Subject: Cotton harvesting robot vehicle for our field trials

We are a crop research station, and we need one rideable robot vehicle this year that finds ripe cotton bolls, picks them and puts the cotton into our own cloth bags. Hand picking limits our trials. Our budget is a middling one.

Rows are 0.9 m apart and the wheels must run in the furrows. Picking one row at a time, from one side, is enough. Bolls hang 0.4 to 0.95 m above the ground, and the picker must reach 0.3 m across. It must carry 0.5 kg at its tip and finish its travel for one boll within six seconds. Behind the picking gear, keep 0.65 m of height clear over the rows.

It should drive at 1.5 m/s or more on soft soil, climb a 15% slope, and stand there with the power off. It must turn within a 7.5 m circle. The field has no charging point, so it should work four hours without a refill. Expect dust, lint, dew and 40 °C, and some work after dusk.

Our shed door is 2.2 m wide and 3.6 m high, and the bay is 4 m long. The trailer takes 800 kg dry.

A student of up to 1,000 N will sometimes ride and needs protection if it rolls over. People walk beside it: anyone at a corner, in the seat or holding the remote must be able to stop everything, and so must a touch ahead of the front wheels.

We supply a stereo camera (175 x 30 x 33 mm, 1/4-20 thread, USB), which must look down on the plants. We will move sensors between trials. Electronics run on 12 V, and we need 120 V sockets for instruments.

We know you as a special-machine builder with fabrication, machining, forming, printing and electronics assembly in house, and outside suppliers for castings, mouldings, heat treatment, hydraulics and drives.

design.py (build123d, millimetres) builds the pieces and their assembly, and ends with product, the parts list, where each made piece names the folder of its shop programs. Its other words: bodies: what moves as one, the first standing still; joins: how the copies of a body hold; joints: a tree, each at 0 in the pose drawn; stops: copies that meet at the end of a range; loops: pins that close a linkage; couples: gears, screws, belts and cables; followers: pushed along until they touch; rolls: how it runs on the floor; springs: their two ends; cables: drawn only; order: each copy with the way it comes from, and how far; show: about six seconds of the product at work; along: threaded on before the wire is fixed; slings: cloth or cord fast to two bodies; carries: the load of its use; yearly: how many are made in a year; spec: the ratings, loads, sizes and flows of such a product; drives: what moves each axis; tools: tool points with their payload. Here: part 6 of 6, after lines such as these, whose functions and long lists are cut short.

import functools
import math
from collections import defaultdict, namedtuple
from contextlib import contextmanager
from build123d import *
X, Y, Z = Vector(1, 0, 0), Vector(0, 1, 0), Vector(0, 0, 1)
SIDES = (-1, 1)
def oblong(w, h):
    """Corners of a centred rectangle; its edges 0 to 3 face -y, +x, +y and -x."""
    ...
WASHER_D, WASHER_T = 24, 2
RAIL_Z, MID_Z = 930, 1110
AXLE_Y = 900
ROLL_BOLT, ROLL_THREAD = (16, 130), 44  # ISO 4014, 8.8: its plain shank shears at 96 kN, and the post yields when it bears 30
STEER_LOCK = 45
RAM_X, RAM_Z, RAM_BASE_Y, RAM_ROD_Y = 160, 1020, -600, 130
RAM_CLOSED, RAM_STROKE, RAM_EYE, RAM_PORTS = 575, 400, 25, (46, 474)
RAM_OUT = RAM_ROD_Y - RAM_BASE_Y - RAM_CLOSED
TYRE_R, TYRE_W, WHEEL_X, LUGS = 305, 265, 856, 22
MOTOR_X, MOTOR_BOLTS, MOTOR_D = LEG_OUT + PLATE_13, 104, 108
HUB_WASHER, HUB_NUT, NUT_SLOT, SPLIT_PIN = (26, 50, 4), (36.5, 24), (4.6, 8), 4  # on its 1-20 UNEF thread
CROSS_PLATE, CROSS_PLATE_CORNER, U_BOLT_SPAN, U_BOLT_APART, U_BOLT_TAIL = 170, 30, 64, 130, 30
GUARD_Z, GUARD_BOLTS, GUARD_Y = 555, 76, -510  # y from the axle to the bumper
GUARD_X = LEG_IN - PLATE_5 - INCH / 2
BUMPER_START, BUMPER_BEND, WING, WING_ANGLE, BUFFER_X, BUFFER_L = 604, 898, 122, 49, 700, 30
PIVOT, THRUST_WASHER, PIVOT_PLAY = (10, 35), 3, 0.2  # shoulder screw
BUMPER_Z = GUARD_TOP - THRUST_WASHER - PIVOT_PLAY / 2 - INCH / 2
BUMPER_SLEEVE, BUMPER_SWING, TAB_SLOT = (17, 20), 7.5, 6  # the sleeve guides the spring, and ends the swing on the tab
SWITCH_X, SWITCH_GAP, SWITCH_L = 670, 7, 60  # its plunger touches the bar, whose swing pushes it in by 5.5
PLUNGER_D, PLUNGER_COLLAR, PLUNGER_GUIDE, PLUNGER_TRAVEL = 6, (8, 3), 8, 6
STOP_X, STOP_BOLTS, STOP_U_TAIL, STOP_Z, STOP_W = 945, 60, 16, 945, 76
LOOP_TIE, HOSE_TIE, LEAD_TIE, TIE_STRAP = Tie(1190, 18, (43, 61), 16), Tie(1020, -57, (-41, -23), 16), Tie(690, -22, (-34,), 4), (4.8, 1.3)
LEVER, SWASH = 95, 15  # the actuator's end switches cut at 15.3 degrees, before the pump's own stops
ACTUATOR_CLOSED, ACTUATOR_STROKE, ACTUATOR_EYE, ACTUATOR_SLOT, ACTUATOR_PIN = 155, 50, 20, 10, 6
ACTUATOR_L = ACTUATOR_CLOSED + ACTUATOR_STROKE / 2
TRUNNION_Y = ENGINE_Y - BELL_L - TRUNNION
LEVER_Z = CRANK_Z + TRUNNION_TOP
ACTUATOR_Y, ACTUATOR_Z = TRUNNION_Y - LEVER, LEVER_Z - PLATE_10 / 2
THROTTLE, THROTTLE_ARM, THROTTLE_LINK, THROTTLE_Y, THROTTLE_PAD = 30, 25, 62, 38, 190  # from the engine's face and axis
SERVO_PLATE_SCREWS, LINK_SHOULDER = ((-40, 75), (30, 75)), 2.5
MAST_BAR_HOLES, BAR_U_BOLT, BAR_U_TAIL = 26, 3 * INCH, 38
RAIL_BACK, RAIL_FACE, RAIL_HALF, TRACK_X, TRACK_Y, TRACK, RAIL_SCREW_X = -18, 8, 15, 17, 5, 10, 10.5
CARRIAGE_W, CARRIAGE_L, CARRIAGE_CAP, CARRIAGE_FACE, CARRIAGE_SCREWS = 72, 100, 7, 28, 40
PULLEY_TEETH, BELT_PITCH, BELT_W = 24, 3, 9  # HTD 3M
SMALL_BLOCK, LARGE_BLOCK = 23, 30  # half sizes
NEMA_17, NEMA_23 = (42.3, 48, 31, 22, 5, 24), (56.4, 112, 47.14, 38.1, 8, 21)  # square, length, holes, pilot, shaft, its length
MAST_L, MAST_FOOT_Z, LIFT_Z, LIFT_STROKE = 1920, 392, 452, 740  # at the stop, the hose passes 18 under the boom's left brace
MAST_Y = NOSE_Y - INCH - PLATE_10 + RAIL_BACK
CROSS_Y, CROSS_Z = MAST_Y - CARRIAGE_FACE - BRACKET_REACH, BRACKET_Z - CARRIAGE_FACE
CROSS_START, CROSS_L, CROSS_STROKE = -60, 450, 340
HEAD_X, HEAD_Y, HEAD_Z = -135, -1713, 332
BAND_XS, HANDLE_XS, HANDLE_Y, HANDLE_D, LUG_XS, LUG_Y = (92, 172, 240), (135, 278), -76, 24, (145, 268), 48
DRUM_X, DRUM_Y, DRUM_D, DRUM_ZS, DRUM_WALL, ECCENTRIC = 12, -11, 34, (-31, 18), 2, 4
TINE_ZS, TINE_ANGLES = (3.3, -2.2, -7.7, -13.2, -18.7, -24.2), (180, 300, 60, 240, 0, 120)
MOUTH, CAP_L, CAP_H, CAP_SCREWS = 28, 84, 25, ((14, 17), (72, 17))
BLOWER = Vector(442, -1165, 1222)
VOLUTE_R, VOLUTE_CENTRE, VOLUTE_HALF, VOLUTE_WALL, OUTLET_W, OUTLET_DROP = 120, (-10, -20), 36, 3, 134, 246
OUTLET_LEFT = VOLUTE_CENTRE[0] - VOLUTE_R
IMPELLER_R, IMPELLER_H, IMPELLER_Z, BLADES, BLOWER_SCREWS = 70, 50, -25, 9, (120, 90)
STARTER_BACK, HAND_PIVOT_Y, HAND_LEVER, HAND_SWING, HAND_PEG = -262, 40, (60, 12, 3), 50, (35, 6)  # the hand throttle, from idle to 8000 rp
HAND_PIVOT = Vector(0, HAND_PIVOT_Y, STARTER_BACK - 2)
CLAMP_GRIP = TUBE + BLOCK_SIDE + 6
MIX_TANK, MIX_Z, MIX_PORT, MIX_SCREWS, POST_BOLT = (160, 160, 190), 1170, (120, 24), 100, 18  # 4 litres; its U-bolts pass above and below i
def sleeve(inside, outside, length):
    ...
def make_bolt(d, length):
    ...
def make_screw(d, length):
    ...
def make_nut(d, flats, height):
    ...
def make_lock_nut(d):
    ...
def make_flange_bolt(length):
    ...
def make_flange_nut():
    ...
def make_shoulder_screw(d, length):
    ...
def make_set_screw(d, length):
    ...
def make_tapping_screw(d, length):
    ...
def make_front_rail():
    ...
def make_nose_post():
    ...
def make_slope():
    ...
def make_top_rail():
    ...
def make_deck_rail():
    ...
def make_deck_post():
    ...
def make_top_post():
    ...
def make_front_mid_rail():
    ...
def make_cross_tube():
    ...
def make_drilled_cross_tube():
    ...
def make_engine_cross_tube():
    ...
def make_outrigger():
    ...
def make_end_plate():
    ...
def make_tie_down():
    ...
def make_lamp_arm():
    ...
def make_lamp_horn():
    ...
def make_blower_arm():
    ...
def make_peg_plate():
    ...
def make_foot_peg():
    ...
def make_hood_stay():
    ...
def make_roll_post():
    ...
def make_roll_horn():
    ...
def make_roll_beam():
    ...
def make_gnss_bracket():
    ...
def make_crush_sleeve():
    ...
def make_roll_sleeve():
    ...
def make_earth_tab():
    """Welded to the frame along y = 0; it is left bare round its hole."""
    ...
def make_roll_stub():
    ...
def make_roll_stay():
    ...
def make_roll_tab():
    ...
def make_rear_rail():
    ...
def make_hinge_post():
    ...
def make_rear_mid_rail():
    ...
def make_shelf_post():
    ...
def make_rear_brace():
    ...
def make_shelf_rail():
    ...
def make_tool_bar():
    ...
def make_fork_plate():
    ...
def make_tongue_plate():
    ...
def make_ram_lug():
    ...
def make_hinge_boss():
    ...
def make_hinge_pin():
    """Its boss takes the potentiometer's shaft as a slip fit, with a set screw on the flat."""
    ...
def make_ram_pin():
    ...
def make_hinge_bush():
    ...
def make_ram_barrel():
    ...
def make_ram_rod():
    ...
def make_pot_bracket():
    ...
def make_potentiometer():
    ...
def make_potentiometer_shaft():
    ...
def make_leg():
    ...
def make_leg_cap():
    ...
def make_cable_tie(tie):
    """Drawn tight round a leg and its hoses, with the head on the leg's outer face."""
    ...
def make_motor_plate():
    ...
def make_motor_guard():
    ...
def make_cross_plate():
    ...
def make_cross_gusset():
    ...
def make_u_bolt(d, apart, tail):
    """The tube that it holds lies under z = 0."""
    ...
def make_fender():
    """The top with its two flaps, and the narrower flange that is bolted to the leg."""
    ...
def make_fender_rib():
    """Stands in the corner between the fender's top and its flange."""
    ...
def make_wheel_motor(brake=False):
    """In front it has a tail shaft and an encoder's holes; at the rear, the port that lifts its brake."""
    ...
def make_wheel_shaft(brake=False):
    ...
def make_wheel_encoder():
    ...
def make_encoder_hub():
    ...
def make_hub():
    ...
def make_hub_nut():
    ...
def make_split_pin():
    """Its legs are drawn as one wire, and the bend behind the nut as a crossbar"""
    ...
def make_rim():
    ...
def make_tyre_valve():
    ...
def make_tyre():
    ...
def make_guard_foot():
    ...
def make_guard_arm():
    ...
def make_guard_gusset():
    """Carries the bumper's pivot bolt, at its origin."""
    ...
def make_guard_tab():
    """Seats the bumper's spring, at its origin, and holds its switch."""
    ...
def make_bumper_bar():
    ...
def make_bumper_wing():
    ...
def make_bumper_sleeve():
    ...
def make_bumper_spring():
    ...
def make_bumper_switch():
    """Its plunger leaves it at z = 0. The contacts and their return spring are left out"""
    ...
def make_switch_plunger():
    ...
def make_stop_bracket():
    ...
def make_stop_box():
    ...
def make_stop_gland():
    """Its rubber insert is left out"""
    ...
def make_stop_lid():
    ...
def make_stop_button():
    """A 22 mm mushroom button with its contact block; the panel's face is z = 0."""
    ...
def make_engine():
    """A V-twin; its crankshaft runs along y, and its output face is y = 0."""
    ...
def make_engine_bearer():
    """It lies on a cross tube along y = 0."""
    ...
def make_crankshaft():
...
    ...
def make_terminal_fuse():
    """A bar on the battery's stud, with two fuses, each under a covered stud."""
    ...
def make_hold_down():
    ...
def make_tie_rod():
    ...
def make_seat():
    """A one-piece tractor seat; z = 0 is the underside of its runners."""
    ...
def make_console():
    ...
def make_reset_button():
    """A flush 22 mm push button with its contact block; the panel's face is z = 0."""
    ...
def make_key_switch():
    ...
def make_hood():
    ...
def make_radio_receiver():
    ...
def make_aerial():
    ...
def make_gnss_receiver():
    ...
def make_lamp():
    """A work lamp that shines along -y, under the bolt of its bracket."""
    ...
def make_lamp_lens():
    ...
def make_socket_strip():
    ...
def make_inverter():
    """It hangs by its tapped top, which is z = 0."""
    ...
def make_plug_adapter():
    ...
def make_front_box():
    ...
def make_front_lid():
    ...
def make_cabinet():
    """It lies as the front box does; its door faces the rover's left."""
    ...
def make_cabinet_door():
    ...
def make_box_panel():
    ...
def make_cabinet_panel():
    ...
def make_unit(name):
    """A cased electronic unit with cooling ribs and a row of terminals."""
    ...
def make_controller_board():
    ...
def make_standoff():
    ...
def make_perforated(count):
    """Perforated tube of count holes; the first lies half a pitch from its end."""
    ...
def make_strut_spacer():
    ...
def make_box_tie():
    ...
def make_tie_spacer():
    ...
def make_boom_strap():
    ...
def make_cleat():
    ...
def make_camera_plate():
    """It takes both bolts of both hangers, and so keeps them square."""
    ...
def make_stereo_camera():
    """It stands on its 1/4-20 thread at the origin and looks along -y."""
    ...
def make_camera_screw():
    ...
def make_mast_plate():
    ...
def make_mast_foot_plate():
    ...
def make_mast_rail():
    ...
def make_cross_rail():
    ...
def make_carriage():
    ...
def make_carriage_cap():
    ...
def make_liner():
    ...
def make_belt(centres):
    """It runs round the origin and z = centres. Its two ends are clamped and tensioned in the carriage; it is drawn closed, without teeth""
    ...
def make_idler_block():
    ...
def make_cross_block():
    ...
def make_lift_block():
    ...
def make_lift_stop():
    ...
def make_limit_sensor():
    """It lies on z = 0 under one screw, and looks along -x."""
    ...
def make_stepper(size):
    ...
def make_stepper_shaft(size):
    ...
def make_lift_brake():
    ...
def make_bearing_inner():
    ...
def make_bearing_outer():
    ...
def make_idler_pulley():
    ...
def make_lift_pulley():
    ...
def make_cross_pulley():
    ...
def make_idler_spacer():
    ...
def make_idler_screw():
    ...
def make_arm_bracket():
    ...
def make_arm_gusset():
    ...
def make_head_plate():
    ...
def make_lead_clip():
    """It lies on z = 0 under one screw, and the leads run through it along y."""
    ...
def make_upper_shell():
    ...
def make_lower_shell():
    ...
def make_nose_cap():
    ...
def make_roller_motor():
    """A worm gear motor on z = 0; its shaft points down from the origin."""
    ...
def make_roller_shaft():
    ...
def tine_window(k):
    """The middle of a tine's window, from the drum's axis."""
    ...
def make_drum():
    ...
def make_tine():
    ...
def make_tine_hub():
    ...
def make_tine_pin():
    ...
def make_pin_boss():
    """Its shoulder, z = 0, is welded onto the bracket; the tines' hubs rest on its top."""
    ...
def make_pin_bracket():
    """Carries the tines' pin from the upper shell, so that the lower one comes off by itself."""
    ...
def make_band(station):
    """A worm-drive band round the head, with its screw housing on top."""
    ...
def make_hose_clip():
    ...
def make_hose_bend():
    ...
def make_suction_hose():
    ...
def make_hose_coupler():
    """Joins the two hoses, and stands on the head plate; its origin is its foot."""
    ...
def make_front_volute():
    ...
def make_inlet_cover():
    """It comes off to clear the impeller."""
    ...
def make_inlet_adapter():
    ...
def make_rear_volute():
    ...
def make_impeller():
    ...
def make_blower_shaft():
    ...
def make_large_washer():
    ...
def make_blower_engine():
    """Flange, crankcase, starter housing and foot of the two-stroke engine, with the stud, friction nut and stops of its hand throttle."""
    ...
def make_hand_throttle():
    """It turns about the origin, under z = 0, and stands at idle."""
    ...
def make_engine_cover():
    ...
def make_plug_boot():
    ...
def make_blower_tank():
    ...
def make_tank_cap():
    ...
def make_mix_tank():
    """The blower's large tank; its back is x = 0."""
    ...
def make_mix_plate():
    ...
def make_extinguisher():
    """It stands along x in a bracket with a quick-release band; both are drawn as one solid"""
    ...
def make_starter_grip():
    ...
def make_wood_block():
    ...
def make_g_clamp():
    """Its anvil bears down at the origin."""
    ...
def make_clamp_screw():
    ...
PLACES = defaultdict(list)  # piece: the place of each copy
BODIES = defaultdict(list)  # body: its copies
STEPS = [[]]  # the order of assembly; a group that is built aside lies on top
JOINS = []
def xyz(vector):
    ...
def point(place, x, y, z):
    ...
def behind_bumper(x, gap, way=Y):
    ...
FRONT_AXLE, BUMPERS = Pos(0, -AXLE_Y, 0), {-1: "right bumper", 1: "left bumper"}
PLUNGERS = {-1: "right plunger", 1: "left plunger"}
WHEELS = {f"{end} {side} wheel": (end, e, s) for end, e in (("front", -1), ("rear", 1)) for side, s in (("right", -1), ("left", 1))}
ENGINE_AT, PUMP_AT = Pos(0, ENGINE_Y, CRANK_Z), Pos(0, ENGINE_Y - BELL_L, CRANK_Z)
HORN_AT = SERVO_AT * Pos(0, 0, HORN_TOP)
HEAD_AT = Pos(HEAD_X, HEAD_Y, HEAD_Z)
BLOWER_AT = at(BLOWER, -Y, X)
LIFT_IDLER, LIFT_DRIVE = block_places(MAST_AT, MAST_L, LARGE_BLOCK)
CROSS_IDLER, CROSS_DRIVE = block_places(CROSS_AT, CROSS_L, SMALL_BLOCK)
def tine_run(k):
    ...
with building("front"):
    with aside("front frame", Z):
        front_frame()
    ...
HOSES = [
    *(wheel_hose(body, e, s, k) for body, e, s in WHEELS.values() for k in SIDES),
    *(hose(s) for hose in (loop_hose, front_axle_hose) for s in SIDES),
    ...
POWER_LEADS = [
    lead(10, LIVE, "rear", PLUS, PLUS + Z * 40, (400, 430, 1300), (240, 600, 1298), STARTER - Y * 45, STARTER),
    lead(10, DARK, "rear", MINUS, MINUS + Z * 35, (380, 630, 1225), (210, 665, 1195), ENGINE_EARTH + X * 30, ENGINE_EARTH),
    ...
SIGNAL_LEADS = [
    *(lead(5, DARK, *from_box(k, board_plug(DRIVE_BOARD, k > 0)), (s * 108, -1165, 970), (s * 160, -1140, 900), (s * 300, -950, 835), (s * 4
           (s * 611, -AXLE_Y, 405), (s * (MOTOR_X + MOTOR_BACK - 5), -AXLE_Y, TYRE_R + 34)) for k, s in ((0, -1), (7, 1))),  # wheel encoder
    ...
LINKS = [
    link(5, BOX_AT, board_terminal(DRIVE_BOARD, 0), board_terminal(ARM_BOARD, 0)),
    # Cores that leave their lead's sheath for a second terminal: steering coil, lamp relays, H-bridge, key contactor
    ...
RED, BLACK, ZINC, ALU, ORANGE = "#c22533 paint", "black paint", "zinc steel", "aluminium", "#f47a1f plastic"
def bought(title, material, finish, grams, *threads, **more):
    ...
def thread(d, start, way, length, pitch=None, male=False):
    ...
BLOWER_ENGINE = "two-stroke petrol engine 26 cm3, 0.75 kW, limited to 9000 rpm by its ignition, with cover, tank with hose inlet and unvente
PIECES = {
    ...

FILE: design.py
    "Barrel band": bought("worm-drive hose clip 60 to 80, 12 wide, drawn round", "stainless steel", "stainless steel", 22, flexible=True),
    "Hose clip": bought("worm-drive hose clip 50 to 70, 12 wide", "stainless steel", "stainless steel", 20, flexible=True),
    "Lead clip": bought("rubber-lined P-clip 11, 12 wide, M5", "steel", ZINC, 6),
    **{name: bought("cable tie 4.8 x 370, nylon, 220 N", "PA6", "black plastic", 2, flexible=True) for name in ("Loop tie", "Hose tie", "Lead tie")},
    "Hose bend": bought("ribbed suction hose on a wire helix, bore 56, 300 long", "PVC-coated fabric", "#d9d8d2 plastic", 110, flexible=True),
    "Suction hose": bought("ribbed stretch hose on a wire helix, bore 56, 975 long as it hangs, 1300 drawn out", "PVC-coated fabric", "#d9d8d2 plastic", 340, flexible=True),
    "Blower engine": bought(BLOWER_ENGINE, "aluminium", "#7d828c paint", 2400, *(thread(5, (x, y, -VOLUTE_HALF), -Z, 14) for x, y in oblong(*BLOWER_SCREWS))),
    "Engine cover": bought(BLOWER_ENGINE, "PA6", "#f0561e plastic", 220),
    "Blower tank": bought(BLOWER_ENGINE, "HDPE", "#d8d8c4 plastic", 120),
    "Starter grip": bought(BLOWER_ENGINE, "PA6", "#f5c400 plastic", 15),
    "Tank cap": bought(BLOWER_ENGINE, "PA6", "#4a4a52 plastic", 20),
    "Mix tank": bought("petrol tank 4 litres with vented cap, tap and M8 inserts", "HDPE", "#d8d8c4 plastic", 600, *(thread(8, (0, s * MIX_SCREWS / 2, MIX_TANK[2] / 2), X, 14) for s in SIDES)),
    "Extinguisher": bought("powder extinguisher 2 kg, ABC, in a vehicle bracket with quick-release band and M8 holes 60 apart", "steel", RED, 3500),
    "Hand throttle": bought(BLOWER_ENGINE, "PA6", "black plastic", 10),
    "Plug boot": bought(BLOWER_ENGINE, "rubber", "black rubber", 15),
    "Impeller": bought("radial impeller for a blower vacuum, 140 x 50, die-cast and balanced to G6.3, 10000 rpm, bore 10 with flat", "aluminium", ALU, 420),
    "Blower shaft": bought(BLOWER_ENGINE, "steel", "steel", 115, thread(8, (0, 0, IMPELLER_Z + 15.5), Z, 14.5, male=True)),
    "G-clamp": bought("G-clamp 150 mm", "ductile iron", "#3b3033 paint", 1450, thread(16, (0, 0, -CLAMP_GRIP - 40), -Z, 30, 3)),
    "Clamp screw": bought("G-clamp 150 mm", "steel", "blackened steel", 380, thread(16, (0, 0, -10), -Z, 150, 3, True)),
}


def joint(name, kind, on, moves, where, axis, *limits):
    return {"name": name, "type": kind, "on": on, "moves": moves, "at": xyz(where), "axis": xyz(axis), **({"range": list(limits)} if limits else {})}


def drive(name, fixed, moving, rated, peak, speed, **more):
    return {"joint": name, "by": [fixed, moving], "rated": rated, "peak": peak, "speed": speed, **more}


DRUM_AXIS = point(HEAD_AT, DRUM_X, DRUM_Y, 0)

LIFT_RANGE, CROSS_RANGE = (MAST_FOOT_Z + CARRIAGE_L / 2 - LIFT_Z, LIFT_STROKE), (-CROSS_STROKE, -CROSS_START - CARRIAGE_L / 2)
DEGREES_PER_MM = 360 / (PULLEY_TEETH * BELT_PITCH)

JOINTS = [
    joint("steer", "hinge", "front", "rear", (0, 0, MID_Z), Z, -STEER_LOCK, STEER_LOCK),  # the inner ram bottoms 1.5 degrees further on
    *(joint(wheel, "hinge", body, wheel, (s * (MOTOR_X + 50), e * AXLE_Y, TYRE_R), X) for wheel, (body, e, s) in WHEELS.items()),
    *(entry for s, side in zip(SIDES, ("right", "left")) for entry in (
        joint(f"{side} ram", "hinge", "front", f"{side} ram", (s * RAM_X, RAM_BASE_Y, RAM_Z), Z),
        joint(f"{side} ram rod", "slide", f"{side} ram", f"{side} ram rod", (s * RAM_X, RAM_BASE_Y + RAM_CLOSED - 60, RAM_Z), Y, -RAM_OUT, RAM_STROKE - RAM_OUT))),
    joint("engine", "hinge", "rear", "crank", point(ENGINE_AT, 0, 40, 0), Y),
    joint("swash", "hinge", "rear", "swash", (0, TRUNNION_Y, LEVER_Z - 30), Z, -SWASH, SWASH),
    joint("actuator", "hinge", "rear", "actuator", (-ACTUATOR_L, ACTUATOR_Y, ACTUATOR_Z), Z),
    joint("actuator rod", "slide", "actuator", "actuator rod", (-70, ACTUATOR_Y, ACTUATOR_Z), X, -ACTUATOR_STROKE / 2, ACTUATOR_STROKE / 2),
    joint("throttle", "hinge", "rear", "throttle", point(HORN_AT, 0, 0, -12), Z, -THROTTLE, THROTTLE),
    joint("throttle link", "hinge", "throttle", "throttle link", point(HORN_AT, 0, -THROTTLE_ARM, LINK_SHOULDER / 2), Z),
    joint("throttle lever", "hinge", "rear", "throttle lever", point(HORN_AT, THROTTLE_LINK, 0, -20), Z),
    *(joint(body, "hinge", "front", body, (s * GUARD_X, GUARD_Y - AXLE_Y, BUMPER_Z), Z * s, 0, BUMPER_SWING) for s, body in BUMPERS.items()),
    *(joint(body, "slide", "front", body, behind_bumper(s * SWITCH_X, SWITCH_GAP + PLUNGER_GUIDE / 2).position, Y, 0, PLUNGER_TRAVEL) for s, body in PLUNGERS.items()),
    joint("lift", "slide", "front", "lift", (0, MAST_Y - TRACK_Y, LIFT_Z), Z, *LIFT_RANGE),
    joint("lift pulley", "hinge", "front", "lift pulley", LIFT_DRIVE.position, X),
    joint("lift idler", "hinge", "front", "lift idler", LIFT_IDLER.position, X),
    joint("cross", "slide", "lift", "cross", (0, CROSS_Y, CROSS_Z + TRACK_Y), X, *CROSS_RANGE),
    joint("cross pulley", "hinge", "cross", "cross pulley", CROSS_DRIVE.position, Y),
    joint("cross idler", "hinge", "cross", "cross idler", CROSS_IDLER.position, Y),
    joint("drum", "hinge", "cross", "drum", DRUM_AXIS + Z * 30, -Z),  # clockwise from above: the tines sweep the lint from the mouth into the air passage, and on to the stripping post
    *(joint(f"tine {k + 1}", "hinge", "cross", f"tine {k + 1}", DRUM_AXIS + Vector(-ECCENTRIC, 0, z), Z) for k, z in enumerate(TINE_ZS)),
    joint("impeller", "hinge", "front", "impeller", BLOWER + Y * 60, -Y),
    {**joint("blower throttle", "hinge", "front", "blower throttle", point(BLOWER_AT, *HAND_PIVOT) + Y * HAND_LEVER[2] / 2, Y, 0, HAND_SWING), "holds_by": ["Hand throttle-1", "Blower engine-1"]},
]


def copies(name, piece):
    return [place * piece for place in PLACES[name]]


if __name__ == "__main__":
    assembly = Compound(children=[
        *copies("Front rail", make_front_rail()),  # Front rail
        *copies("Nose post", make_nose_post()),  # Nose post
        *copies("Slope", make_slope()),  # Slope
        *copies("Deck post", make_deck_post()),  # Deck post
        *copies("Front mid rail", make_front_mid_rail()),  # Front mid rail
        *copies("Deck rail", make_deck_rail()),  # Deck rail
        *copies("Top rail", make_top_rail()),  # Top rail
        *copies("Top post", make_top_post()),  # Top post
        *copies("Crush sleeve", make_crush_sleeve()),  # Crush sleeve
        *copies("Roll sleeve", make_roll_sleeve()),  # Roll sleeve
        *copies("Cross tube", make_cross_tube()),  # Cross tube
        *copies("Drilled cross tube", make_drilled_cross_tube()),  # Drilled cross tube
        *copies("Earth tab", make_earth_tab()),  # Earth tab
        *copies("Outrigger", make_outrigger()),  # Outrigger
        *copies("End plate", make_end_plate()),  # End plate
        *copies("Fork plate", make_fork_plate()),  # Fork plate
        *copies("Ram lug", make_ram_lug()),  # Ram lug
        *copies("Tie down", make_tie_down()),  # Tie down
        *copies("Lamp arm", make_lamp_arm()),  # Lamp arm
        *copies("Lamp horn", make_lamp_horn()),  # Lamp horn
        *copies("Blower arm", make_blower_arm()),  # Blower arm
        *copies("Hood stay", make_hood_stay()),  # Hood stay
        *copies("Hood", make_hood()),  # Hood
        *copies("Peg plate", make_peg_plate()),  # Peg plate
        *copies("Foot peg", make_foot_peg()),  # Foot peg
        *copies("Ram barrel", make_ram_barrel()),  # Ram barrel
        *copies("Ram rod", make_ram_rod()),  # Ram rod
        *copies("Ram pin", make_ram_pin()),  # Ram pin
        *copies("Rear rail", make_rear_rail()),  # Rear rail
        *copies("Hinge post", make_hinge_post()),  # Hinge post
        *copies("Rear mid rail", make_rear_mid_rail()),  # Rear mid rail
        *copies("Rear brace", make_rear_brace()),  # Rear brace
        *copies("Shelf post", make_shelf_post()),  # Shelf post
        *copies("Shelf rail", make_shelf_rail()),  # Shelf rail
        *copies("Engine cross tube", make_engine_cross_tube()),  # Engine cross tube
        *copies("Tongue plate", make_tongue_plate()),  # Tongue plate
        *copies("Hinge boss", make_hinge_boss()),  # Hinge boss
        *copies("Shelf", make_shelf()),  # Shelf
        *copies("Heat shield", make_heat_shield()),  # Heat shield
        *copies("Battery tray", make_battery_tray()),  # Battery tray
        *copies("Cooler tray", make_cooler_tray()),  # Cooler tray
        *copies("Actuator post", make_actuator_post()),  # Actuator post
        *copies("Actuator lug", make_actuator_lug()),  # Actuator lug
        *copies("Hinge bush", make_hinge_bush()),  # Hinge bush
        *copies("Hinge pin", make_hinge_pin()),  # Hinge pin
        *copies("Pot bracket", make_pot_bracket()),  # Pot bracket
        *copies("Potentiometer", make_potentiometer()),  # Potentiometer
        *copies("Potentiometer shaft", make_potentiometer_shaft()),  # Potentiometer shaft
        *copies("Panel nut M8", make_nut(8, 12, 2.5)),  # Panel nut M8
        *copies("Cabinet", make_cabinet()),  # Cabinet
        *copies("Cabinet panel", make_cabinet_panel()),  # Cabinet panel
        *copies("Converter", make_unit("Converter")),  # Converter
        *copies("Fuse block", make_unit("Fuse block")),  # Fuse block
        *copies("Relay block", make_unit("Relay block")),  # Relay block
        *copies("Safety relay", make_unit("Safety relay")),  # Safety relay
        *copies("Contactor", make_unit("Contactor")),  # Contactor
        *copies("Motor driver", make_unit("Motor driver")),  # Motor driver
        *copies("Branch fuses", make_unit("Branch fuses")),  # Branch fuses
        *copies("Cabinet door", make_cabinet_door()),  # Cabinet door
        *copies("Perforated 21", make_perforated(21)),  # Perforated 21
        *copies("Front box", make_front_box()),  # Front box
        *copies("Box panel", make_box_panel()),  # Box panel
        *copies("Computer", make_unit("Computer")),  # Computer
        *copies("Stepper drive", make_unit("Stepper drive")),  # Stepper drive
        *copies("Inertial unit", make_unit("Inertial unit")),  # Inertial unit
        *copies("Standoff", make_standoff()),  # Standoff
        *copies("Controller board", make_controller_board()),  # Controller board
        *copies("Front lid", make_front_lid()),  # Front lid
        *copies("Inverter", make_inverter()),  # Inverter
        *copies("Socket strip", make_socket_strip()),  # Socket strip
        *copies("Plug adapter", make_plug_adapter()),  # Plug adapter
        *copies("Mix plate", make_mix_plate()),  # Mix plate
        *copies("Mix tank", make_mix_tank()),  # Mix tank
        *copies("Extinguisher", make_extinguisher()),  # Extinguisher
        *copies("Cross plate", make_cross_plate()),  # Cross plate
        *copies("Cross gusset", make_cross_gusset()),  # Cross gusset
        *copies("U-bolt", make_u_bolt(12, U_BOLT_SPAN, U_BOLT_TAIL)),  # U-bolt
        *copies("Leg", make_leg()),  # Leg
        *copies("Motor plate", make_motor_plate()),  # Motor plate
        *copies("Leg cap", make_leg_cap()),  # Leg cap
        *copies("Loop tie", make_cable_tie(LOOP_TIE)),  # Loop tie
        *copies("Hose tie", make_cable_tie(HOSE_TIE)),  # Hose tie
        *copies("Lead tie", make_cable_tie(LEAD_TIE)),  # Lead tie
        *copies("Motor guard", make_motor_guard()),  # Motor guard
        *copies("Wheel motor", make_wheel_motor()),  # Wheel motor
        *copies("Wheel shaft", make_wheel_shaft()),  # Wheel shaft
        *copies("Wheel encoder", make_wheel_encoder()),  # Wheel encoder
        *copies("Encoder hub", make_encoder_hub()),  # Encoder hub
        *copies("Fender", make_fender()),  # Fender
        *copies("Fender rib", make_fender_rib()),  # Fender rib
        *copies("Guard foot", make_guard_foot()),  # Guard foot
        *copies("Guard arm", make_guard_arm()),  # Guard arm
        *copies("Guard gusset", make_guard_gusset()),  # Guard gusset
        *copies("Guard tab", make_guard_tab()),  # Guard tab
        *copies("Bumper bar", make_bumper_bar()),  # Bumper bar
        *copies("Bumper wing", make_bumper_wing()),  # Bumper wing
        *copies("Bumper sleeve", make_bumper_sleeve()),  # Bumper sleeve
        *copies("Bumper spring", make_bumper_spring()),  # Bumper spring
        *copies("Bumper switch", make_bumper_switch()),  # Bumper switch
        *copies("Switch plunger", make_switch_plunger()),  # Switch plunger
        *copies("Panel nut M12", make_nut(12, 17, 4)),  # Panel nut M12
        *copies("Thrust washer", sleeve(10.5, WASHER_D, THRUST_WASHER)),  # Thrust washer
        *copies("Pivot screw", make_shoulder_screw(*PIVOT)),  # Pivot screw
        *copies("Bumper washer", make_large_washer()),  # Bumper washer
        *copies("Hub", make_hub()),  # Hub
        *copies("Hub washer", sleeve(*HUB_WASHER)),  # Hub washer
        *copies("Hub nut", make_hub_nut()),  # Hub nut
        *copies("Split pin", make_split_pin()),  # Split pin
        *copies("Rim", make_rim()),  # Rim
        *copies("Tyre", make_tyre()),  # Tyre
        *copies("Tyre valve", make_tyre_valve()),  # Tyre valve
        *copies("Stop bracket", make_stop_bracket()),  # Stop bracket
        *copies("Stop box", make_stop_box()),  # Stop box
        *copies("Stop gland", make_stop_gland()),  # Stop gland
        *copies("Stop U-bolt", make_u_bolt(8, STOP_BOLTS, STOP_U_TAIL)),  # Stop U-bolt
        *copies("Stop lid", make_stop_lid()),  # Stop lid
        *copies("Stop button", make_stop_button()),  # Stop button
        *copies("Braked motor", make_wheel_motor(brake=True)),  # Braked motor
        *copies("Braked shaft", make_wheel_shaft(brake=True)),  # Braked shaft
        *copies("Flow divider", make_flow_divider()),  # Flow divider
        *copies("Drive valve", make_drive_valve()),  # Drive valve
        *copies("Fuel tank", make_fuel_tank()),  # Fuel tank
        *copies("Engine", make_engine()),  # Engine
        *copies("Engine bearer", make_engine_bearer()),  # Engine bearer
        *copies("Crankshaft", make_crankshaft()),  # Crankshaft
        *copies("Throttle lever", make_throttle_lever()),  # Throttle lever
        *copies("Servo plate", make_servo_plate()),  # Servo plate
        *copies("Throttle servo", make_throttle_servo()),  # Throttle servo
        *copies("Servo horn", make_servo_horn()),  # Servo horn
        *copies("Throttle link", make_throttle_link()),  # Throttle link
        *copies("Link screw", make_link_screw()),  # Link screw
        *copies("Coupling", make_coupling()),  # Coupling
        *copies("Bell housing", make_bell_housing()),  # Bell housing
        *copies("Pump", make_pump()),  # Pump
        *copies("Pump shaft", make_pump_shaft()),  # Pump shaft
        *copies("Trunnion", make_trunnion()),  # Trunnion
        *copies("Swash lever", make_swash_lever()),  # Swash lever
        *copies("Lever washer", make_lever_washer()),  # Lever washer
        *copies("Actuator", make_actuator()),  # Actuator
        *copies("Actuator rod", make_actuator_rod()),  # Actuator rod
        *copies("Actuator screw", make_shoulder_screw(ACTUATOR_PIN, ACTUATOR_EYE)),  # Actuator screw
        *copies("Steering valve", make_steering_valve()),  # Steering valve
        *copies("Oil filter", make_oil_filter()),  # Oil filter
        *copies("Oil floor", make_oil_floor()),  # Oil floor
        *copies("Oil tank", make_oil_tank()),  # Oil tank
        *copies("Oil front", make_oil_front()),  # Oil front
        *copies("Tank boss", make_tank_boss()),  # Tank boss
        *copies("Oil port", make_oil_port()),  # Oil port
        *copies("Suction pipe", make_suction_pipe()),  # Suction pipe
        *copies("Oil back", make_oil_back()),  # Oil back
        *copies("Filler cap", make_filler_cap()),  # Filler cap
        *copies("Drain plug", make_drain_plug()),  # Drain plug
        *copies("Sight glass", make_sight_glass()),  # Sight glass
        *copies("Oil cooler", make_oil_cooler()),  # Oil cooler
        *copies("Battery box", make_battery_box()),  # Battery box
        *copies("Battery", make_battery()),  # Battery
        *copies("Hold down", make_hold_down()),  # Hold down
        *copies("Tie rod", make_tie_rod()),  # Tie rod
        *copies("Terminal fuse", make_terminal_fuse()),  # Terminal fuse
        *copies("Tool bar", make_tool_bar()),  # Tool bar
        *copies("Console", make_console()),  # Console
        *copies("Console stop", make_stop_button()),  # Console stop
        *copies("Reset button", make_reset_button()),  # Reset button
        *copies("Panel nut M22", make_nut(22, 28, 6)),  # Panel nut M22
        *copies("Key switch", make_key_switch()),  # Key switch
        *copies("Roll beam", make_roll_beam()),  # Roll beam
        *copies("GNSS bracket", make_gnss_bracket()),  # GNSS bracket
        *copies("Roll horn", make_roll_horn()),  # Roll horn
        *copies("Roll post", make_roll_post()),  # Roll post
        *copies("Roll stub", make_roll_stub()),  # Roll stub
        *copies("Roll stay", make_roll_stay()),  # Roll stay
        *copies("Roll tab", make_roll_tab()),  # Roll tab
        *copies("Roll bolt", make_bolt(*ROLL_BOLT)),  # Roll bolt
        *copies("GNSS receiver", make_gnss_receiver()),  # GNSS receiver
        *copies("Seat", make_seat()),  # Seat
        *copies("Radio receiver", make_radio_receiver()),  # Radio receiver
        *copies("Aerial", make_aerial()),  # Aerial
        *copies("Lamp", make_lamp()),  # Lamp
        *copies("Lamp lens", make_lamp_lens()),  # Lamp lens
        *copies("Perforated 26", make_perforated(MAST_BAR_HOLES)),  # Perforated 26
        *copies("Bar U-bolt", make_u_bolt(8, BAR_U_BOLT, BAR_U_TAIL)),  # Bar U-bolt
        *copies("Perforated 27", make_perforated(27)),  # Perforated 27
        *copies("Mast plate", make_mast_plate()),  # Mast plate
        *copies("Perforated 35", make_perforated(35)),  # Perforated 35
        *copies("Perforated 5", make_perforated(5)),  # Perforated 5
        *copies("Boom strap", make_boom_strap()),  # Boom strap
        *copies("Perforated 29", make_perforated(29)),  # Perforated 29
        *copies("Strut spacer", make_strut_spacer()),  # Strut spacer
        *copies("Perforated 31", make_perforated(31)),  # Perforated 31
        *copies("Camera plate", make_camera_plate()),  # Camera plate
        *copies("Stereo camera", make_stereo_camera()),  # Stereo camera
        *copies("Camera screw", make_camera_screw()),  # Camera screw
        *copies("Box tie", make_box_tie()),  # Box tie
        *copies("Tie spacer", make_tie_spacer()),  # Tie spacer
        *copies("Mast rail", make_mast_rail()),  # Mast rail
        *copies("Carriage", make_carriage()),  # Carriage
        *copies("Carriage cap", make_carriage_cap()),  # Carriage cap
        *copies("Liner", make_liner()),  # Liner
        *copies("Idler block", make_idler_block()),  # Idler block
        *copies("Mast foot plate", make_mast_foot_plate()),  # Mast foot plate
        *copies("Limit sensor", make_limit_sensor()),  # Limit sensor
        *copies("Lift block", make_lift_block()),  # Lift block
        *copies("Idler spacer", make_idler_spacer()),  # Idler spacer
        *copies("Idler pulley", make_idler_pulley()),  # Idler pulley
        *copies("Bearing inner", make_bearing_inner()),  # Bearing inner
        *copies("Bearing outer", make_bearing_outer()),  # Bearing outer
        *copies("Idler screw", make_idler_screw()),  # Idler screw
        *copies("Lift motor", make_stepper(NEMA_23)),  # Lift motor
        *copies("Lift motor shaft", make_stepper_shaft(NEMA_23)),  # Lift motor shaft
        *copies("Lift brake", make_lift_brake()),  # Lift brake
        *copies("Lift pulley", make_lift_pulley()),  # Lift pulley
        *copies("Lift belt", make_belt(MAST_L + SMALL_BLOCK + LARGE_BLOCK)),  # Lift belt
        *copies("Lift stop", make_lift_stop()),  # Lift stop
        *copies("Cleat", make_cleat()),  # Cleat
        *copies("Perforated 11", make_perforated(11)),  # Perforated 11
        *copies("Arm bracket", make_arm_bracket()),  # Arm bracket
        *copies("Arm gusset", make_arm_gusset()),  # Arm gusset
        *copies("Cross rail", make_cross_rail()),  # Cross rail
        *copies("Cross block", make_cross_block()),  # Cross block
        *copies("Cross motor", make_stepper(NEMA_17)),  # Cross motor
        *copies("Cross motor shaft", make_stepper_shaft(NEMA_17)),  # Cross motor shaft
        *copies("Cross pulley", make_cross_pulley()),  # Cross pulley
        *copies("Cross belt", make_belt(CROSS_L + 2 * SMALL_BLOCK)),  # Cross belt
        *copies("Upper shell", make_upper_shell()),  # Upper shell
        *copies("Roller motor", make_roller_motor()),  # Roller motor
        *copies("Roller shaft", make_roller_shaft()),  # Roller shaft
        *copies("Nose cap", make_nose_cap()),  # Nose cap
        *copies("Drum", make_drum()),  # Drum
        *copies("Tine hub", make_tine_hub()),  # Tine hub
        *copies("Tine", make_tine()),  # Tine
        *copies("Lower shell", make_lower_shell()),  # Lower shell
        *copies("Tine pin", make_tine_pin()),  # Tine pin
        *copies("Pin bracket", make_pin_bracket()),  # Pin bracket
        *copies("Pin boss", make_pin_boss()),  # Pin boss
        *copies("Nose band", make_band(BAND_XS[0])),  # Nose band
        *copies("Barrel band", make_band(BAND_XS[1])),  # Barrel band
        *copies("Head plate", make_head_plate()),  # Head plate
        *copies("Hose coupler", make_hose_coupler()),  # Hose coupler
        *copies("Lead clip", make_lead_clip()),  # Lead clip
        *copies("Hose bend", make_hose_bend()),  # Hose bend
        *copies("Hose clip", make_hose_clip()),  # Hose clip
        *copies("Wood block", make_wood_block()),  # Wood block
        *copies("Blower engine", make_blower_engine()),  # Blower engine
        *copies("Engine cover", make_engine_cover()),  # Engine cover
        *copies("Blower tank", make_blower_tank()),  # Blower tank
        *copies("Starter grip", make_starter_grip()),  # Starter grip
        *copies("Plug boot", make_plug_boot()),  # Plug boot
        *copies("Tank cap", make_tank_cap()),  # Tank cap
        *copies("Hand throttle", make_hand_throttle()),  # Hand throttle
        *copies("Blower shaft", make_blower_shaft()),  # Blower shaft
        *copies("Rear volute", make_rear_volute()),  # Rear volute
        *copies("Impeller", make_impeller()),  # Impeller
        *copies("Impeller washer", make_large_washer()),  # Impeller washer
        *copies("Front volute", make_front_volute()),  # Front volute
        *copies("Inlet cover", make_inlet_cover()),  # Inlet cover
        *copies("Inlet adapter", make_inlet_adapter()),  # Inlet adapter
        *copies("G-clamp", make_g_clamp()),  # G-clamp
        *copies("Clamp screw", make_clamp_screw()),  # Clamp screw
        *copies("Suction hose", make_suction_hose()),  # Suction hose
        *copies("Bolt M5x20", make_bolt(5, 20)),  # Bolt M5x20
        *copies("Bolt M5x25", make_bolt(5, 25)),  # Bolt M5x25
        *copies("Bolt M6x16", make_bolt(6, 16)),  # Bolt M6x16
        *copies("Bolt M8x20", make_bolt(8, 20)),  # Bolt M8x20
        *copies("Bolt M8x25", make_bolt(8, 25)),  # Bolt M8x25
        *copies("Bolt M8x65", make_bolt(8, 65)),  # Bolt M8x65
        *copies("Bolt M8x70", make_bolt(8, 70)),  # Bolt M8x70
        *copies("Bolt M8x80", make_bolt(8, 80)),  # Bolt M8x80
        *copies("Bolt M8x110", make_bolt(8, 110)),  # Bolt M8x110
        *copies("Bolt M8x140", make_bolt(8, 140)),  # Bolt M8x140
        *copies("Bolt M10x30", make_bolt(10, 30)),  # Bolt M10x30
        *copies("Bolt M10x80", make_bolt(10, 80)),  # Bolt M10x80
        *copies("Bolt M12x20", make_bolt(12, 20)),  # Bolt M12x20
        *copies("Bolt M12x30", make_bolt(12, 30)),  # Bolt M12x30
        *copies("Flange bolt M8x40", make_flange_bolt(40)),  # Flange bolt M8x40
        *copies("Flange bolt M8x45", make_flange_bolt(45)),  # Flange bolt M8x45
        *copies("Flange bolt M8x65", make_flange_bolt(65)),  # Flange bolt M8x65
        *copies("Flange bolt M8x90", make_flange_bolt(90)),  # Flange bolt M8x90
        *copies("Flange bolt M8x130", make_flange_bolt(130)),  # Flange bolt M8x130
        *copies("Flange nut M8", make_flange_nut()),  # Flange nut M8
        *copies("Lock nut M5", make_lock_nut(5)),  # Lock nut M5
        *copies("Lock nut M6", make_lock_nut(6)),  # Lock nut M6
        *copies("Lock nut M8", make_lock_nut(8)),  # Lock nut M8
        *copies("Lock nut M10", make_lock_nut(10)),  # Lock nut M10
        *copies("Lock nut M12", make_lock_nut(12)),  # Lock nut M12
        *copies("Lock nut M16", make_lock_nut(16)),  # Lock nut M16
        *copies("Screw M3x6", make_screw(3, 6)),  # Screw M3x6
        *copies("Screw M3x8", make_screw(3, 8)),  # Screw M3x8
        *copies("Screw M3x12", make_screw(3, 12)),  # Screw M3x12
        *copies("Screw M3x16", make_screw(3, 16)),  # Screw M3x16
        *copies("Screw M3x35", make_screw(3, 35)),  # Screw M3x35
        *copies("Screw M4x8", make_screw(4, 8)),  # Screw M4x8
        *copies("Screw M4x10", make_screw(4, 10)),  # Screw M4x10
        *copies("Screw M5x8", make_screw(5, 8)),  # Screw M5x8
        *copies("Screw M5x12", make_screw(5, 12)),  # Screw M5x12
        *copies("Screw M5x16", make_screw(5, 16)),  # Screw M5x16
        *copies("Screw M5x20", make_screw(5, 20)),  # Screw M5x20
        *copies("Screw M5x25", make_screw(5, 25)),  # Screw M5x25
        *copies("Screw M6x12", make_screw(6, 12)),  # Screw M6x12
        *copies("Screw M6x20", make_screw(6, 20)),  # Screw M6x20
        *copies("Screw M8x12", make_screw(8, 12)),  # Screw M8x12
        *copies("Screw M8x16", make_screw(8, 16)),  # Screw M8x16
        *copies("Screw M8x20", make_screw(8, 20)),  # Screw M8x20
        *copies("Screw M8x40", make_screw(8, 40)),  # Screw M8x40
        *copies("Screw M10x25", make_screw(10, 25)),  # Screw M10x25
        *copies("Screw M10x30", make_screw(10, 30)),  # Screw M10x30
        *copies("Set screw M4x5", make_set_screw(4, 5)),  # Set screw M4x5
        *copies("Set screw M4x6", make_set_screw(4, 6)),  # Set screw M4x6
        *copies("Set screw M8x16", make_set_screw(8, 16)),  # Set screw M8x16
        *copies("Tapping screw 2.9x9.5", make_tapping_screw(2.9, 9.5)),  # Tapping screw 2.9x9.5
        *copies("Tapping screw 2.9x13", make_tapping_screw(2.9, 13)),  # Tapping screw 2.9x13
        *copies("Tapping screw 4.2x13", make_tapping_screw(4.2, 13)),  # Tapping screw 4.2x13
        *copies("Tapping screw 4.2x22", make_tapping_screw(4.2, 22)),  # Tapping screw 4.2x22
        *copies("Tapping screw 4.8x38", make_tapping_screw(4.8, 38)),  # Tapping screw 4.8x38
    ])

product = {
    "name": "Cotton harvesting rover",
    "yearly": 1,
    "pieces": PIECES,
    "bodies": dict(BODIES),
    "joins": JOINS,
    "joints": JOINTS,
    "stops": [{"joint": "lift", "at": LIFT_RANGE[0], "between": ["Carriage cap-1", "Idler block-1"]},
              {"joint": "lift", "at": LIFT_RANGE[1], "between": ["Carriage cap-2", "Lift stop-1"]},
              {"joint": "cross", "at": CROSS_RANGE[0], "between": ["Carriage cap-4", "Cross block-1"]},
              {"joint": "cross", "at": CROSS_RANGE[1], "between": ["Carriage cap-3", "Idler block-2"]},
              *({"joint": "blower throttle", "at": angle, "between": ["Hand throttle-1", "Blower engine-1"]} for angle in (0, HAND_SWING)),
              *({"joint": body, "at": angle, "between": [copy, f"Guard tab-{k}"]} for k, body in enumerate(BUMPERS.values(), 1)
                for angle, copy in ((0, f"Bumper washer-{2 * k}"), (BUMPER_SWING, f"Bumper sleeve-{k}")))],
    "springs": [{"copy": f"Bumper spring-{k}", "from": [body, xyz(behind_bumper(s * BUFFER_X, 0).position)], "to": ["front", xyz(behind_bumper(s * BUFFER_X, BUFFER_L).position)]}
                for k, (s, body) in enumerate(BUMPERS.items(), 1)],
    "followers": [{"joint": body, "between": [f"Switch plunger-{k}", f"Bumper bar-{k}"], "toward": -1} for k, body in enumerate(PLUNGERS.values(), 1)],
    "loops": [*({"between": [f"{side} ram rod", "rear"], "at": [s * RAM_X, RAM_ROD_Y, RAM_Z], "axis": xyz(Z)} for s, side in zip(SIDES, ("right", "left"))),
              {"between": ["actuator rod", "swash"], "at": [0, ACTUATOR_Y, ACTUATOR_Z], "axis": xyz(Z)},
              {"between": ["throttle link", "throttle lever"], "at": xyz(point(HORN_AT, THROTTLE_LINK, -THROTTLE_ARM, LINK_SHOULDER / 2)), "axis": xyz(Z)},
              *({"between": [f"tine {k + 1}", "drum"], "type": "slot", "at": xyz(DRUM_AXIS + tine_window(k)), "axis": xyz(Z), "along": xyz(tine_run(k))} for k in range(len(TINE_ZS)))],
    "couples": [{"follows": "lift pulley", "drive": "lift", "ratio": -DEGREES_PER_MM, "between": ["Lift pulley-1", "Carriage-1"], "belt": "Lift belt-1"},
                {"follows": "lift idler", "drive": "lift pulley", "between": ["Idler pulley-1", "Lift pulley-1"], "belt": "Lift belt-1"},
                {"follows": "cross pulley", "drive": "cross", "ratio": -DEGREES_PER_MM, "between": ["Cross pulley-1", "Carriage-2"], "belt": "Cross belt-1"},
                {"follows": "cross idler", "drive": "cross pulley", "between": ["Idler pulley-2", "Cross pulley-1"], "belt": "Cross belt-1"}],
    "slings": [["Suction hose-1", "front", "cross"]],  # the hose bends and stretches between blower and cross slide
    "rolls": {"along": xyz(-Y), "wheels": [[wheel, f"Tyre-{k + 1}"] for k, wheel in enumerate(WHEELS)]},
    "drives": [*(drive(wheel, f"Wheel motor-{k}", f"Wheel shaft-{k}", 320, 470, 340) for k, wheel in enumerate(list(WHEELS)[:2], 1)),
               *(drive(wheel, f"Braked motor-{k}", f"Braked shaft-{k}", 320, 470, 340, brake=True) for k, wheel in enumerate(list(WHEELS)[2:], 1)),
               drive("steer", "Ram barrel-1", "Ram rod-1", 1600, 2200, 20),  # both rams together, at full lock and straight ahead; one is named
               drive("engine", "Engine-1", "Crankshaft-1", 40, 44, 21600),
               drive("swash", "Actuator-1", "Actuator rod-1", 45, 47, 9.6, brake=True),  # its screw locks itself
               drive("throttle", "Throttle servo-1", "Servo horn-1", 0.8, 2.4, 300),
               drive("lift", "Lift motor-1", "Lift motor shaft-1", 170, 260, 250, brake=True),
               drive("cross", "Cross motor-1", "Cross motor shaft-1", 38, 48, 250),
               drive("drum", "Roller motor-1", "Roller shaft-1", 0.15, 0.4, 960),
               drive("impeller", "Blower engine-1", "Blower shaft-1", 0.9, 1.1, 48000)],
    "tools": [{"on": "Upper shell-1", "at": [HEAD_X, HEAD_Y, HEAD_Z], "payload_kg": 0.5}],
    "carries": [{"on": ["Seat-1"], "newtons": 1000}],

    # Rails. The engine's 25 A alternator charges the 70 Ah battery by a lead of its own, through the 40 A terminal fuse. 12 V goes through the 80 A terminal fuse and the
    # key's contactor to the fuse block's switched bus: inverter 30 A, relay block (starter solenoid and lamps) 20 A, radio and safety relay 3 A, stop contactor 50 A.
    # Its live bus, fed from ahead of that contactor, has one fuse of 3 A for the key switch, which works the contactor's input. Behind the stop
    # contactor, the branch fuses: converter 30 A, both boards 10 A, cooler's fan 7.5 A, H-bridge 5 A; on each board a 2 A resettable fuse guards the 12 V plugs.
    # 48 V, 5 A from the converter. 120 V, 300 W from the inverter, earthed on its own tab; its plug-in supplies give 19 V, 3.4 A to the computer, 5 V to its USB ports
    # and 12 V to the GNSS. 5 V, 0.1 A from each controller module, which USB keeps alive.
    # Stop. The five stop buttons, both bumper switches and the radio have two dry NC contacts each, which lie in series in the safety relay's two channels. It feeds the
    # stop contactor's input and the coils of two ignition relays. When a channel opens, all three drop: the drive valve opens the loop's bypass and vents the rear wheels'
    # brakes, whatever the pump's stroke; the lift brake falls in, and each engine's magneto is earthed by a relay of its own. The safety relay stays off when the chain
    # closes again, and after the key is turned on, until the console's reset button is pressed and let go; that button lies in series with the contactor's mirror contact.
    # Each board reads the switched 12 V on pin A4, and on its loss clears its outputs and its task, so that a reset starts nothing. The drive board then brings the swash
    # to neutral with the brakes on. It powers the starter and the drive valve only from neutral and on a new command, so that the rover stands braked while it picks.
    #   lift motor, 4.2 A: stepper drive 1, 8 mm lead up the mast        lift brake, 0.6 A: arm board output 1, 5 mm lead beside it
    #   cross motor, 2 A: stepper drive 2, grey lead along the hose      tine motor, 1.5 A, poled to turn clockwise from above: arm board output 2, black lead along the hose
    #   limit sensors, a core for each of the two on a slide: arm board plugs 5, 6   step and direction: arm board plugs 1, 2
    #   steering coils, 2.5 A: drive board outputs 1, 2, under the hinge   drive valve, 1.3 A: output 4, under the hinge   swash actuator, 3 A: H-bridge, from plug 4
    #   wheel encoders: drive board plugs 1, 2   steering and swash angles, a lead each: plug 3   throttle servo, 1 A: plug 5   radio's sticks, to drive by hand: plug 6
    #   starter, in neutral only: relay block, from drive board output 3   front and hood lamps, 9 A: relay block, from arm board outputs 3, 4
    #   cooler's fan, 6 A: its own thermostat, under the hinge   camera and GNSS, through the split glands, inertial unit and both boards: the computer's USB
    #   V-twin's ignition: relay 4, in the starter's lead   blower's ignition: relay 5, its own lead   blower's speed: its hand throttle, whose stop is set to 8000 rpm
    #   stop stations with the bumper switches, radio, and the console's stop and reset buttons: safety relay, a lead each
    # Oil. Tank, suction pipe, steering pump, valve, filter, cooler, tank; the valve feeds both rams crosswise, and in neutral shuts their lines, so that the trapped oil
    # holds the hinge up to 2300 N m at lock and 3100 straight ahead, where the cross-port reliefs open. At the drive's full rating 4 kW of heat leave by the cooler and the tank
    # at 32 K over the air. The piston pump feeds the drive valve, which shares its flow between the axles and between the rear wheels; the flow divider
    # shares it between the front ones, so that a lifted wheel takes its quarter and no more. The charge pump shares the suction, makes up the loop and, through the drive
    # valve, lifts the brakes; the pump's case and the drive valve drain to the tank.
    # Hoses and leads are drawn without their fittings, plugs and lugs, and with the ties on the legs only
    "cables": HOSES + POWER_LEADS + SIGNAL_LEADS + LINKS,
    "order": STEPS[0],
    "show": [{"move": {"roll": 500, "throttle": 20, "blower throttle": HAND_SWING, "swash": 10, "engine": 720, "impeller": 720}, "seconds": 1.2},
             {"move": {"lift": 520, "swash": 0, "engine": 1440, "impeller": 1440}, "seconds": 1.2},
             {"move": {"cross": -320, "drum": 720, "engine": 2160, "impeller": 2160}, "seconds": 1.2},
             {"move": {"cross": 0, "lift": 150, "drum": 1440, "engine": 2880, "impeller": 2880}, "seconds": 1.2},
             {"move": {"steer": 25, "swash": 10, "roll": 800, "engine": 3600, "impeller": 3600}, "seconds": 1.2},
             {"move": {"steer": -25, "roll": 1100, "engine": 4320, "impeller": 4320}, "seconds": 1.4}],
    "spec": {"grams": 646000, "volts": 12,
             # The duct is rated for 0.05 bar; the fan draws about 0.03.
             "flows": [{"of": "air", "bar": 0.05, "in": xyz(point(HEAD_AT, MOUTH / 2, 18, -6)), "bore": 15,
                        "out": xyz(point(BLOWER_AT, OUTLET_LEFT + OUTLET_W / 2, 10 - OUTLET_DROP, 0))}]},
}
